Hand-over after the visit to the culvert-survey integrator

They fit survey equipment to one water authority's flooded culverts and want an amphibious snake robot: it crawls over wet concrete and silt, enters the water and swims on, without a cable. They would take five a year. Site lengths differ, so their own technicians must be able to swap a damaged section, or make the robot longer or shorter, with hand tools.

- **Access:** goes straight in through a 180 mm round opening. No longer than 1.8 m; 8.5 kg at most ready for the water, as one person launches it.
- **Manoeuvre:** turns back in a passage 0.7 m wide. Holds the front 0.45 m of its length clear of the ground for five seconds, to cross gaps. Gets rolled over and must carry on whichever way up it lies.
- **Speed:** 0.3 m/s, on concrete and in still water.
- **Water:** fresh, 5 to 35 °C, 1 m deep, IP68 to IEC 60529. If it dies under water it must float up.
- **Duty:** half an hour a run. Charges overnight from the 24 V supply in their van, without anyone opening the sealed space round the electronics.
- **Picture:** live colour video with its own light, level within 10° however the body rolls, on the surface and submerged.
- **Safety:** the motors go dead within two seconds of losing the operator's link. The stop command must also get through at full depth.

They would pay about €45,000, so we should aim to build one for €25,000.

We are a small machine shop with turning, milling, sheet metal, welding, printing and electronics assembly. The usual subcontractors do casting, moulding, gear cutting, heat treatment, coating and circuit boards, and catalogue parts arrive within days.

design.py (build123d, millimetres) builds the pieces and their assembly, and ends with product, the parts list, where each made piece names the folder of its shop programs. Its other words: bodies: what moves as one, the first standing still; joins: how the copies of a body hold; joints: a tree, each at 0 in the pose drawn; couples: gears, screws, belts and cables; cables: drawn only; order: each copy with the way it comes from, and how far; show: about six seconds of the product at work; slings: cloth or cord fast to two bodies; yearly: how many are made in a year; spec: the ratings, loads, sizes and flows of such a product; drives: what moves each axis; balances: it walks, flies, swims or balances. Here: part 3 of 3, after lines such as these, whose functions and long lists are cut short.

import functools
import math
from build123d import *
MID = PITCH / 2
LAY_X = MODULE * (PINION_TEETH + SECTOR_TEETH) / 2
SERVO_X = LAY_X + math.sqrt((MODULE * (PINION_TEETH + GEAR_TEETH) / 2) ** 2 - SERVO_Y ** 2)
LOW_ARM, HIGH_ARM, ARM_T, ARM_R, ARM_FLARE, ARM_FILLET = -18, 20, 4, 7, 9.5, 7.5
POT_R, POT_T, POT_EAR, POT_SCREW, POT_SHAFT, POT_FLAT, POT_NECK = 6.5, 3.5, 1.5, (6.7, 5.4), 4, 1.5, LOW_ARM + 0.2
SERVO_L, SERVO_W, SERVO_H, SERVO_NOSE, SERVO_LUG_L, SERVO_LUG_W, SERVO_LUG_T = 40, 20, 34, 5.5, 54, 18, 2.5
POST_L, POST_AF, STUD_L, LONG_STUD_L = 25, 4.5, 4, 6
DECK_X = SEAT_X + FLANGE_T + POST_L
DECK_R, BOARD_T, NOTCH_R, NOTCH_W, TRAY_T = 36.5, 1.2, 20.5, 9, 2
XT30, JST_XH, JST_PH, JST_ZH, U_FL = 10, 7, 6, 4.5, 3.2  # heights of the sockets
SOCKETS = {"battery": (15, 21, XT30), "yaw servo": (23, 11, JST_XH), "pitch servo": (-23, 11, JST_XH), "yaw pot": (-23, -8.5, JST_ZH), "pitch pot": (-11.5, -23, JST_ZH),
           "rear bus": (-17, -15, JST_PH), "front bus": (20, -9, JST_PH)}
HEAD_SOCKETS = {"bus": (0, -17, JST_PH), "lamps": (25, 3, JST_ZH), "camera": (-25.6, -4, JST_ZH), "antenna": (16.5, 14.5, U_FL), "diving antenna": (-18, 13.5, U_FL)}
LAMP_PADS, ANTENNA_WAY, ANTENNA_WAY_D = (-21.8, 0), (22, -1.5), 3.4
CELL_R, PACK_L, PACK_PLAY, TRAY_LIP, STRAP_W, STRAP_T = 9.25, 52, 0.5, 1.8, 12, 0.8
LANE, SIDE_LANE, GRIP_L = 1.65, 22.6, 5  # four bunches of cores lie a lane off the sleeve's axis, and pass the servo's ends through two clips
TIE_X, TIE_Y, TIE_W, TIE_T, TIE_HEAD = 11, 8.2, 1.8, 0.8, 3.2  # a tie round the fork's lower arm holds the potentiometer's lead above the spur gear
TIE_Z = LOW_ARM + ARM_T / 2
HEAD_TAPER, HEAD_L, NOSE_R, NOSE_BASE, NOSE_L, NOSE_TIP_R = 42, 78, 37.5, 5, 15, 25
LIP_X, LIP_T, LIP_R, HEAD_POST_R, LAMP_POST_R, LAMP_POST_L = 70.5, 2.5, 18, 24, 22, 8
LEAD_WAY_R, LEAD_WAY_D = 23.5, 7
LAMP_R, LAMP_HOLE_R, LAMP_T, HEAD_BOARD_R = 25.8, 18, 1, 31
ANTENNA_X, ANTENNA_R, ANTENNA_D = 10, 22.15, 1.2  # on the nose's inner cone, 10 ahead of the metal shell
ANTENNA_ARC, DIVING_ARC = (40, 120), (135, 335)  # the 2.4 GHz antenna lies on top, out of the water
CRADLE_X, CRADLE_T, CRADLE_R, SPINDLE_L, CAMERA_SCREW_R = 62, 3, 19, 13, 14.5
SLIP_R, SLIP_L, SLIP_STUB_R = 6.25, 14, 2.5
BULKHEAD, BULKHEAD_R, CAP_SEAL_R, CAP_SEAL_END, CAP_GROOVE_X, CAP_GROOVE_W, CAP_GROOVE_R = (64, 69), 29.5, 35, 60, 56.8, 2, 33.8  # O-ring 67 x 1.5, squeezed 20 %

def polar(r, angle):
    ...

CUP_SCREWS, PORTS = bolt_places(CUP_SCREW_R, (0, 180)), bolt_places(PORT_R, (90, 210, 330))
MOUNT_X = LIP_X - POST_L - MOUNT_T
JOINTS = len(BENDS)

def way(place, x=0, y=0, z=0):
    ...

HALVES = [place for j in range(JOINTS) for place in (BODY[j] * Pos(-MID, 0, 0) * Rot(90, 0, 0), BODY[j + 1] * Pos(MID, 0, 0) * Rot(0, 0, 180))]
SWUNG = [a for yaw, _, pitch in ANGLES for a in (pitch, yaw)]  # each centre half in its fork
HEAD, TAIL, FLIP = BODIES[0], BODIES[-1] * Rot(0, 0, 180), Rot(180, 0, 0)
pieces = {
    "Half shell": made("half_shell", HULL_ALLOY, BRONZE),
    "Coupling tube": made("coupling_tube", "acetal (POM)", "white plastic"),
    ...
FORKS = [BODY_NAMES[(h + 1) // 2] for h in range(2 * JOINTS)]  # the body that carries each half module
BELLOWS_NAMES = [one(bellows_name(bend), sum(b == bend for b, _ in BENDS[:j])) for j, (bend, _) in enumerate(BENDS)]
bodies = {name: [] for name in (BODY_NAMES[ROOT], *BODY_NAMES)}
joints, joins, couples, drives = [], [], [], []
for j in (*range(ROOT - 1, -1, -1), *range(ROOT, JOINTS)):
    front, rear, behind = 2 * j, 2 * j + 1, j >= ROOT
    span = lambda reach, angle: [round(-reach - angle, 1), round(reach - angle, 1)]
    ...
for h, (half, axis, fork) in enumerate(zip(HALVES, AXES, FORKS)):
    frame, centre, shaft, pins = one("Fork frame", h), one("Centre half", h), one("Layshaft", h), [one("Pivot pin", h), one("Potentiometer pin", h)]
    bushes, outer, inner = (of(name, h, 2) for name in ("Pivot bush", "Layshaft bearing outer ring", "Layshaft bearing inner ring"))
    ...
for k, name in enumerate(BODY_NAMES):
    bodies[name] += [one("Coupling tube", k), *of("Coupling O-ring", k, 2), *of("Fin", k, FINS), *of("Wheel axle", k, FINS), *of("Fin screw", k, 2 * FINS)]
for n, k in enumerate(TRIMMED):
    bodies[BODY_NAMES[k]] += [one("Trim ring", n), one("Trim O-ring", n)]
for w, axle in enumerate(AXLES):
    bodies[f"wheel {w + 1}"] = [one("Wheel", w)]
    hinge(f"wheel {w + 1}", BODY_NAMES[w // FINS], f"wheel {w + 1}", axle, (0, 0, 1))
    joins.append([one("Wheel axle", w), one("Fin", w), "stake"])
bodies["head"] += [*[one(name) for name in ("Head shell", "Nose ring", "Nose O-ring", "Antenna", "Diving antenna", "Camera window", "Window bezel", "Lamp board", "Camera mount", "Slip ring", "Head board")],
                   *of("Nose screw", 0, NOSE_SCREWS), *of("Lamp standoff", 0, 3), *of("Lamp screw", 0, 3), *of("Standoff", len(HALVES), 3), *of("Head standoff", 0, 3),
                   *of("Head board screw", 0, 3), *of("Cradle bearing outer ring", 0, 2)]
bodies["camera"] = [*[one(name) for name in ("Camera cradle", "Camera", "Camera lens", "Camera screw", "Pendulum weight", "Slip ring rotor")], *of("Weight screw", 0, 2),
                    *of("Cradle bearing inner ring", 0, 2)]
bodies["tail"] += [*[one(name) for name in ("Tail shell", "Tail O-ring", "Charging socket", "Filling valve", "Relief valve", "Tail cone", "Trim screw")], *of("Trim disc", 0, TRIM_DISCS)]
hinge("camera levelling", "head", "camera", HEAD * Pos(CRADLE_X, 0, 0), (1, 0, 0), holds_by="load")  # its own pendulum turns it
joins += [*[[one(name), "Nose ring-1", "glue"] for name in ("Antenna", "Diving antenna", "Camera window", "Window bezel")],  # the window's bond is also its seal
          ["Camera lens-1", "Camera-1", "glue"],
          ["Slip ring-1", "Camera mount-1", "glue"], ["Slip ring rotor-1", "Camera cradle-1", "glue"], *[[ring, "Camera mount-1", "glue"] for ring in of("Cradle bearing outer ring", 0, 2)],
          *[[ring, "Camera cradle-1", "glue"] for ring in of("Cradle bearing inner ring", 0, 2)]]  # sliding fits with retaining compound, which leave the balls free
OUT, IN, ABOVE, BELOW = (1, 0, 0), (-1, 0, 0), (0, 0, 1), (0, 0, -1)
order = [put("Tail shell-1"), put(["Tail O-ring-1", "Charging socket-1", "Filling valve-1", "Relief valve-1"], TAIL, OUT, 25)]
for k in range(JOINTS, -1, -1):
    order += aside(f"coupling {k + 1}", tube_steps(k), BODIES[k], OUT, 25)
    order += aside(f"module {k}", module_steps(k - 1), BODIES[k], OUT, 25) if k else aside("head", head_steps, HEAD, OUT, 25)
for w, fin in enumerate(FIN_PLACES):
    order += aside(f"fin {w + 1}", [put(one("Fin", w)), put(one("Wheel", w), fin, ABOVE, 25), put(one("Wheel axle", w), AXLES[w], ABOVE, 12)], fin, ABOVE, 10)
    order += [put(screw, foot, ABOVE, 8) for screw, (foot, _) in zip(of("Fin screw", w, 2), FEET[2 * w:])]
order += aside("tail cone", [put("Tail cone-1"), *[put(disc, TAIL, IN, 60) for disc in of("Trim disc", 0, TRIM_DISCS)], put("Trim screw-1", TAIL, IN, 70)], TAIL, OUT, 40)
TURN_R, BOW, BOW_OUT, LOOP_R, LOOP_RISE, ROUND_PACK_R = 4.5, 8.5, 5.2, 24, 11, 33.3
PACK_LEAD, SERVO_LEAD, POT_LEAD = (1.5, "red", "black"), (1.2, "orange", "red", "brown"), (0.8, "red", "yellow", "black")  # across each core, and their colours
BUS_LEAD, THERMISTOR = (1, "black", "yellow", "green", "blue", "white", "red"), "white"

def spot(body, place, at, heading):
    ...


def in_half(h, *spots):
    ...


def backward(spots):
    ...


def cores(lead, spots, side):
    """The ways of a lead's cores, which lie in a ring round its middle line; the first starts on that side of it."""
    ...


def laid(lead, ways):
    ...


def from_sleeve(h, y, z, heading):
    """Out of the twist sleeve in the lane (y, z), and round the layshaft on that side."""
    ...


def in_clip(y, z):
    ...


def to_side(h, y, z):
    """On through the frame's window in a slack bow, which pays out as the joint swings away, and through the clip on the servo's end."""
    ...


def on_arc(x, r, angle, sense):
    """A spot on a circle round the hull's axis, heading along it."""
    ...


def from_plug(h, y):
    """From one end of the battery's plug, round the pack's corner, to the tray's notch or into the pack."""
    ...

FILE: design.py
def plug(name):
    u, v, high = SOCKETS[name]
    return DECK_X + BOARD_T + high, u, v


def to_socket(h, y, z, name):
    """Through a notch of the board, and in a loop down into a socket."""
    x, u, v = plug(name)
    return in_half(h, ((DECK_X, y, z), OUT), ((x + 2, y, z), OUT), ((x + 2 + min(math.dist((y, z), (u, v)) / 2, LOOP_RISE), (y + u) / 2, (z + v) / 2), (0, u - y, v - z)), ((x, u, v), IN))


def module_cables(j):
    front, rear = 2 * j, 2 * j + 1
    spread = lambda lead, h, spots: cores(lead, spots, way(HALVES[h], *ABOVE))

    def through(lead, rear_ways, y, z, socket):
        """From the rear half through the sleeve, where the lane (z, y) of one half is the lane (y, z) of the other, to a socket of the board."""
        front_ways = spread(lead, front, to_side(front, y, z) + to_socket(front, y * SIDE_LANE, z * LANE, socket))
        return laid(lead, [backward(spots) + front_ways[-k] for k, spots in enumerate(rear_ways)])

    servo_exit, pot_exit = ((SERVO_X, -SERVO_L / 2, 12), (0, -1, 0)), ((0, POT_R, LOW_ARM - 2.5), (0, 1, 0))
    tied = [pot_exit, ((3.5, 11, TIE_Z - 2.5), (1, 0, 0.6)), *[((x, TIE_Y + 1, TIE_Z), OUT) for x in (TIE_X, TIE_X + TIE_W)]]
    sensing = (*POT_LEAD, THERMISTOR)
    to_servo = to_side(rear, -1, 1) + backward(in_half(rear, servo_exit, ((50.5, -24.5, 12), OUT), ((55.5, -23.5, 7), (0, 0.2, -1))))
    to_pot = from_sleeve(rear, 1, -1, 45 - SWUNG[rear]) + backward(in_half(rear, *tied, ((18, 14, -14), (0.4, 1, 0.4)), ((23, 18.5, -9.5), (1, 0, 1)), ((25, 14, -4), (-0.4, -1, 0.4))))
    to_pack = to_side(rear, 1, -1) + in_half(rear, ((DECK_X, 26, -LANE), OUT), ((DECK_X + 7, 29.5, -LANE), OUT), ((DECK_X + 11, PACK_L / 2, -LANE), (0, -1, 0)))
    loop = [on_arc(MID, LOOP_R, angle, 1) for angle in range(-140, 71, 70)]  # lets the coupling open far enough to reach the plug
    to_bus = to_side(rear, -1, -1) + in_half(rear, ((DECK_X, -28.5, -LANE), OUT), ((76, -29, -LANE - 3), OUT), *loop)
    if j + 1 < JOINTS:
        bus, to_bus = BUS_LEAD, to_bus + in_half(front + 2, (plug("front bus"), IN))
    else:  # the last board ends the bus with its own 120 ohms, and takes the charging lead, which plugs into the back of its socket
        bus, to_bus = (BUS_LEAD[0], BUS_LEAD[1], BUS_LEAD[-1]), to_bus + [spot("tail", TAIL, (BULKHEAD[0] - 1 - JST_PH, *PORTS[0]), OUT)]
    return [*laid(PACK_LEAD, cores(PACK_LEAD, from_plug(rear, -1), way(HALVES[rear], *OUT))),
            *through(PACK_LEAD, spread(PACK_LEAD, rear, to_side(rear, 1, 1) + backward(from_plug(rear, 1))), 1, 1, "battery"),
            *through(SERVO_LEAD, spread(SERVO_LEAD, rear, to_servo), 1, -1, "yaw servo"),
            *through(sensing, spread(sensing, rear, to_pot)[:-1] + spread(sensing, rear, to_pack)[-1:], -1, 1, "yaw pot"),
            *through(bus, spread(bus, rear, to_bus), -1, -1, "rear bus"),
            *laid(SERVO_LEAD, spread(SERVO_LEAD, front, in_half(front, servo_exit, ((51, -25.5, 8), (1, -0.3, -0.7))) + to_socket(front, -27, LANE, "pitch servo"))),
            *laid(POT_LEAD, spread(POT_LEAD, front, in_half(front, *tied, ((LAY_X, 14, -11), (1, 0.7, 0.6)), *in_clip(SIDE_LANE + 0.7, 0))
                                   + to_socket(front, 25, 0, "pitch pot")))]


def in_head(*spots):
    return [spot("head", HEAD, at, heading) for at, heading in spots]


def head_plug(name):
    u, v, high = HEAD_SOCKETS[name]
    return MOUNT_X - POST_L - BOARD_T - high, -u, v


def head_lead(lead, *spots):
    return laid(lead, cores(lead, spots, way(HEAD, *ABOVE)))


def antenna_lead(name, turn, z, angle, sense):
    """Round the rim of the head board, and through the shell's lip and the lamp board to one end of an antenna."""
    return laid((1.1, "black"), [in_head((head_plug(name), IN), *turn, ((MOUNT_X - POST_L, 32.2, z + 6), OUT), ((MOUNT_X, 30, z + 2), (1, -0.2, -0.1)), ((LIP_X, LEAD_WAY_R, z), OUT),
                                         ((LIP_X + LIP_T + LAMP_POST_L + LAMP_T, ANTENNA_WAY[0], ANTENNA_WAY[1] + z), OUT), on_arc(HEAD_L + ANTENNA_X, ANTENNA_R, angle, sense))])


HEAD_PLUG_X, PAIR = head_plug("lamps")[0], (1, "red", "black")
CAMERA_LEAD = (*PAIR, "yellow", "white")  # supply and picture
cables = [*[cable for j in range(JOINTS) for cable in module_cables(j)],
          *head_lead(BUS_LEAD, *in_half(0, (plug("front bus"), OUT)), *in_head(*[on_arc(-2, LOOP_R, angle, 1) for angle in (110, 170, 230)], (head_plug("bus"), OUT))),
          *head_lead(PAIR, *in_head((head_plug("lamps"), IN), ((HEAD_PLUG_X - 3.6, -28.5, 0), (0, -0.6, -1)), ((MOUNT_X - POST_L - 3, -32.3, -5), OUT), ((MOUNT_X, -30, -2), (1, 0.2, 0.1)),
                                    ((LIP_X - 4, -LEAD_WAY_R, 0), OUT), ((LIP_X + LIP_T + LAMP_POST_L, *LAMP_PADS), OUT))),
          *head_lead(CAMERA_LEAD, *in_head((head_plug("camera"), IN), ((HEAD_PLUG_X - 5, 15, -18), (0, -1, -1)), ((HEAD_PLUG_X + 4, 1, -26), OUT), ((21, 1, -26), OUT), ((26, 0, -12), (0, 0, 1)),
                                    ((CRADLE_X - SPINDLE_L - 1 - SLIP_L, 0, -4), OUT))),
          *head_lead(CAMERA_LEAD, *[spot("camera", HEAD, (x, 0, 0), OUT) for x in (CRADLE_X - SPINDLE_L + 4, CRADLE_X + CRADLE_T)]),
          *antenna_lead("antenna", [((HEAD_PLUG_X - 4, -8, 16), (0, 1, 0)), ((HEAD_PLUG_X - 4, 24, 10), (0, 1, -0.3))], 0.6, ANTENNA_ARC[0], 1),
          *antenna_lead("diving antenna", [((HEAD_PLUG_X - 3, 24, 8.5), (0, 1, -0.5))], -0.6, DIVING_ARC[1], -1)]


RANGES = {joint["name"]: joint.get("range") for joint in joints}
WAVE, HEAD_SWEEP, HEAD_RISE, LAG, RISE = 18, (-20, 26), 6, 60, 5


def wave(phase, lift):
    move = {}
    for j in range(JOINTS):
        low, high = RANGES[f"yaw {j + 1}"]
        low, high = (max(low + 1, -WAVE), min(high - 1, WAVE)) if j else HEAD_SWEEP
        ahead, rising = polar(1, phase - LAG * j)
        move[f"yaw {j + 1}"] = round((high + low) / 2 + (high - low) / 2 * ahead, 1)
        move[f"pitch {j + 1}"] = round(-lift * RISE * (1 + rising) if j else -HEAD_RISE, 1)
    return move


product = {
    "name": "Amphibious snake robot",
    "yearly": 5,
    "balances": True,
    "pieces": pieces,
    "bodies": bodies,
    "joins": joins,
    "joints": joints,
    "couples": couples,
    "drives": drives,
    "slings": [[name, FORKS[2 * j + 1], FORKS[2 * j]] for j, name in enumerate(BELLOWS_NAMES)],
    "cables": cables,
    "order": order,
    "show": [{"move": wave(LAG * (k + 2), lift), "seconds": 0.5, "steady": True} for k, lift in enumerate((0, 0, 0, 0, 0, 0, 0.5, 1, 1, 1, 1, 0.5))],
    "spec": {"grams": JOINTS * 800 + 750, "volts": 7.4, "watts": 120, "run_hours": 0.5, "ip": 68, "depth_m": 1, "use": "outdoor, wet"},
}
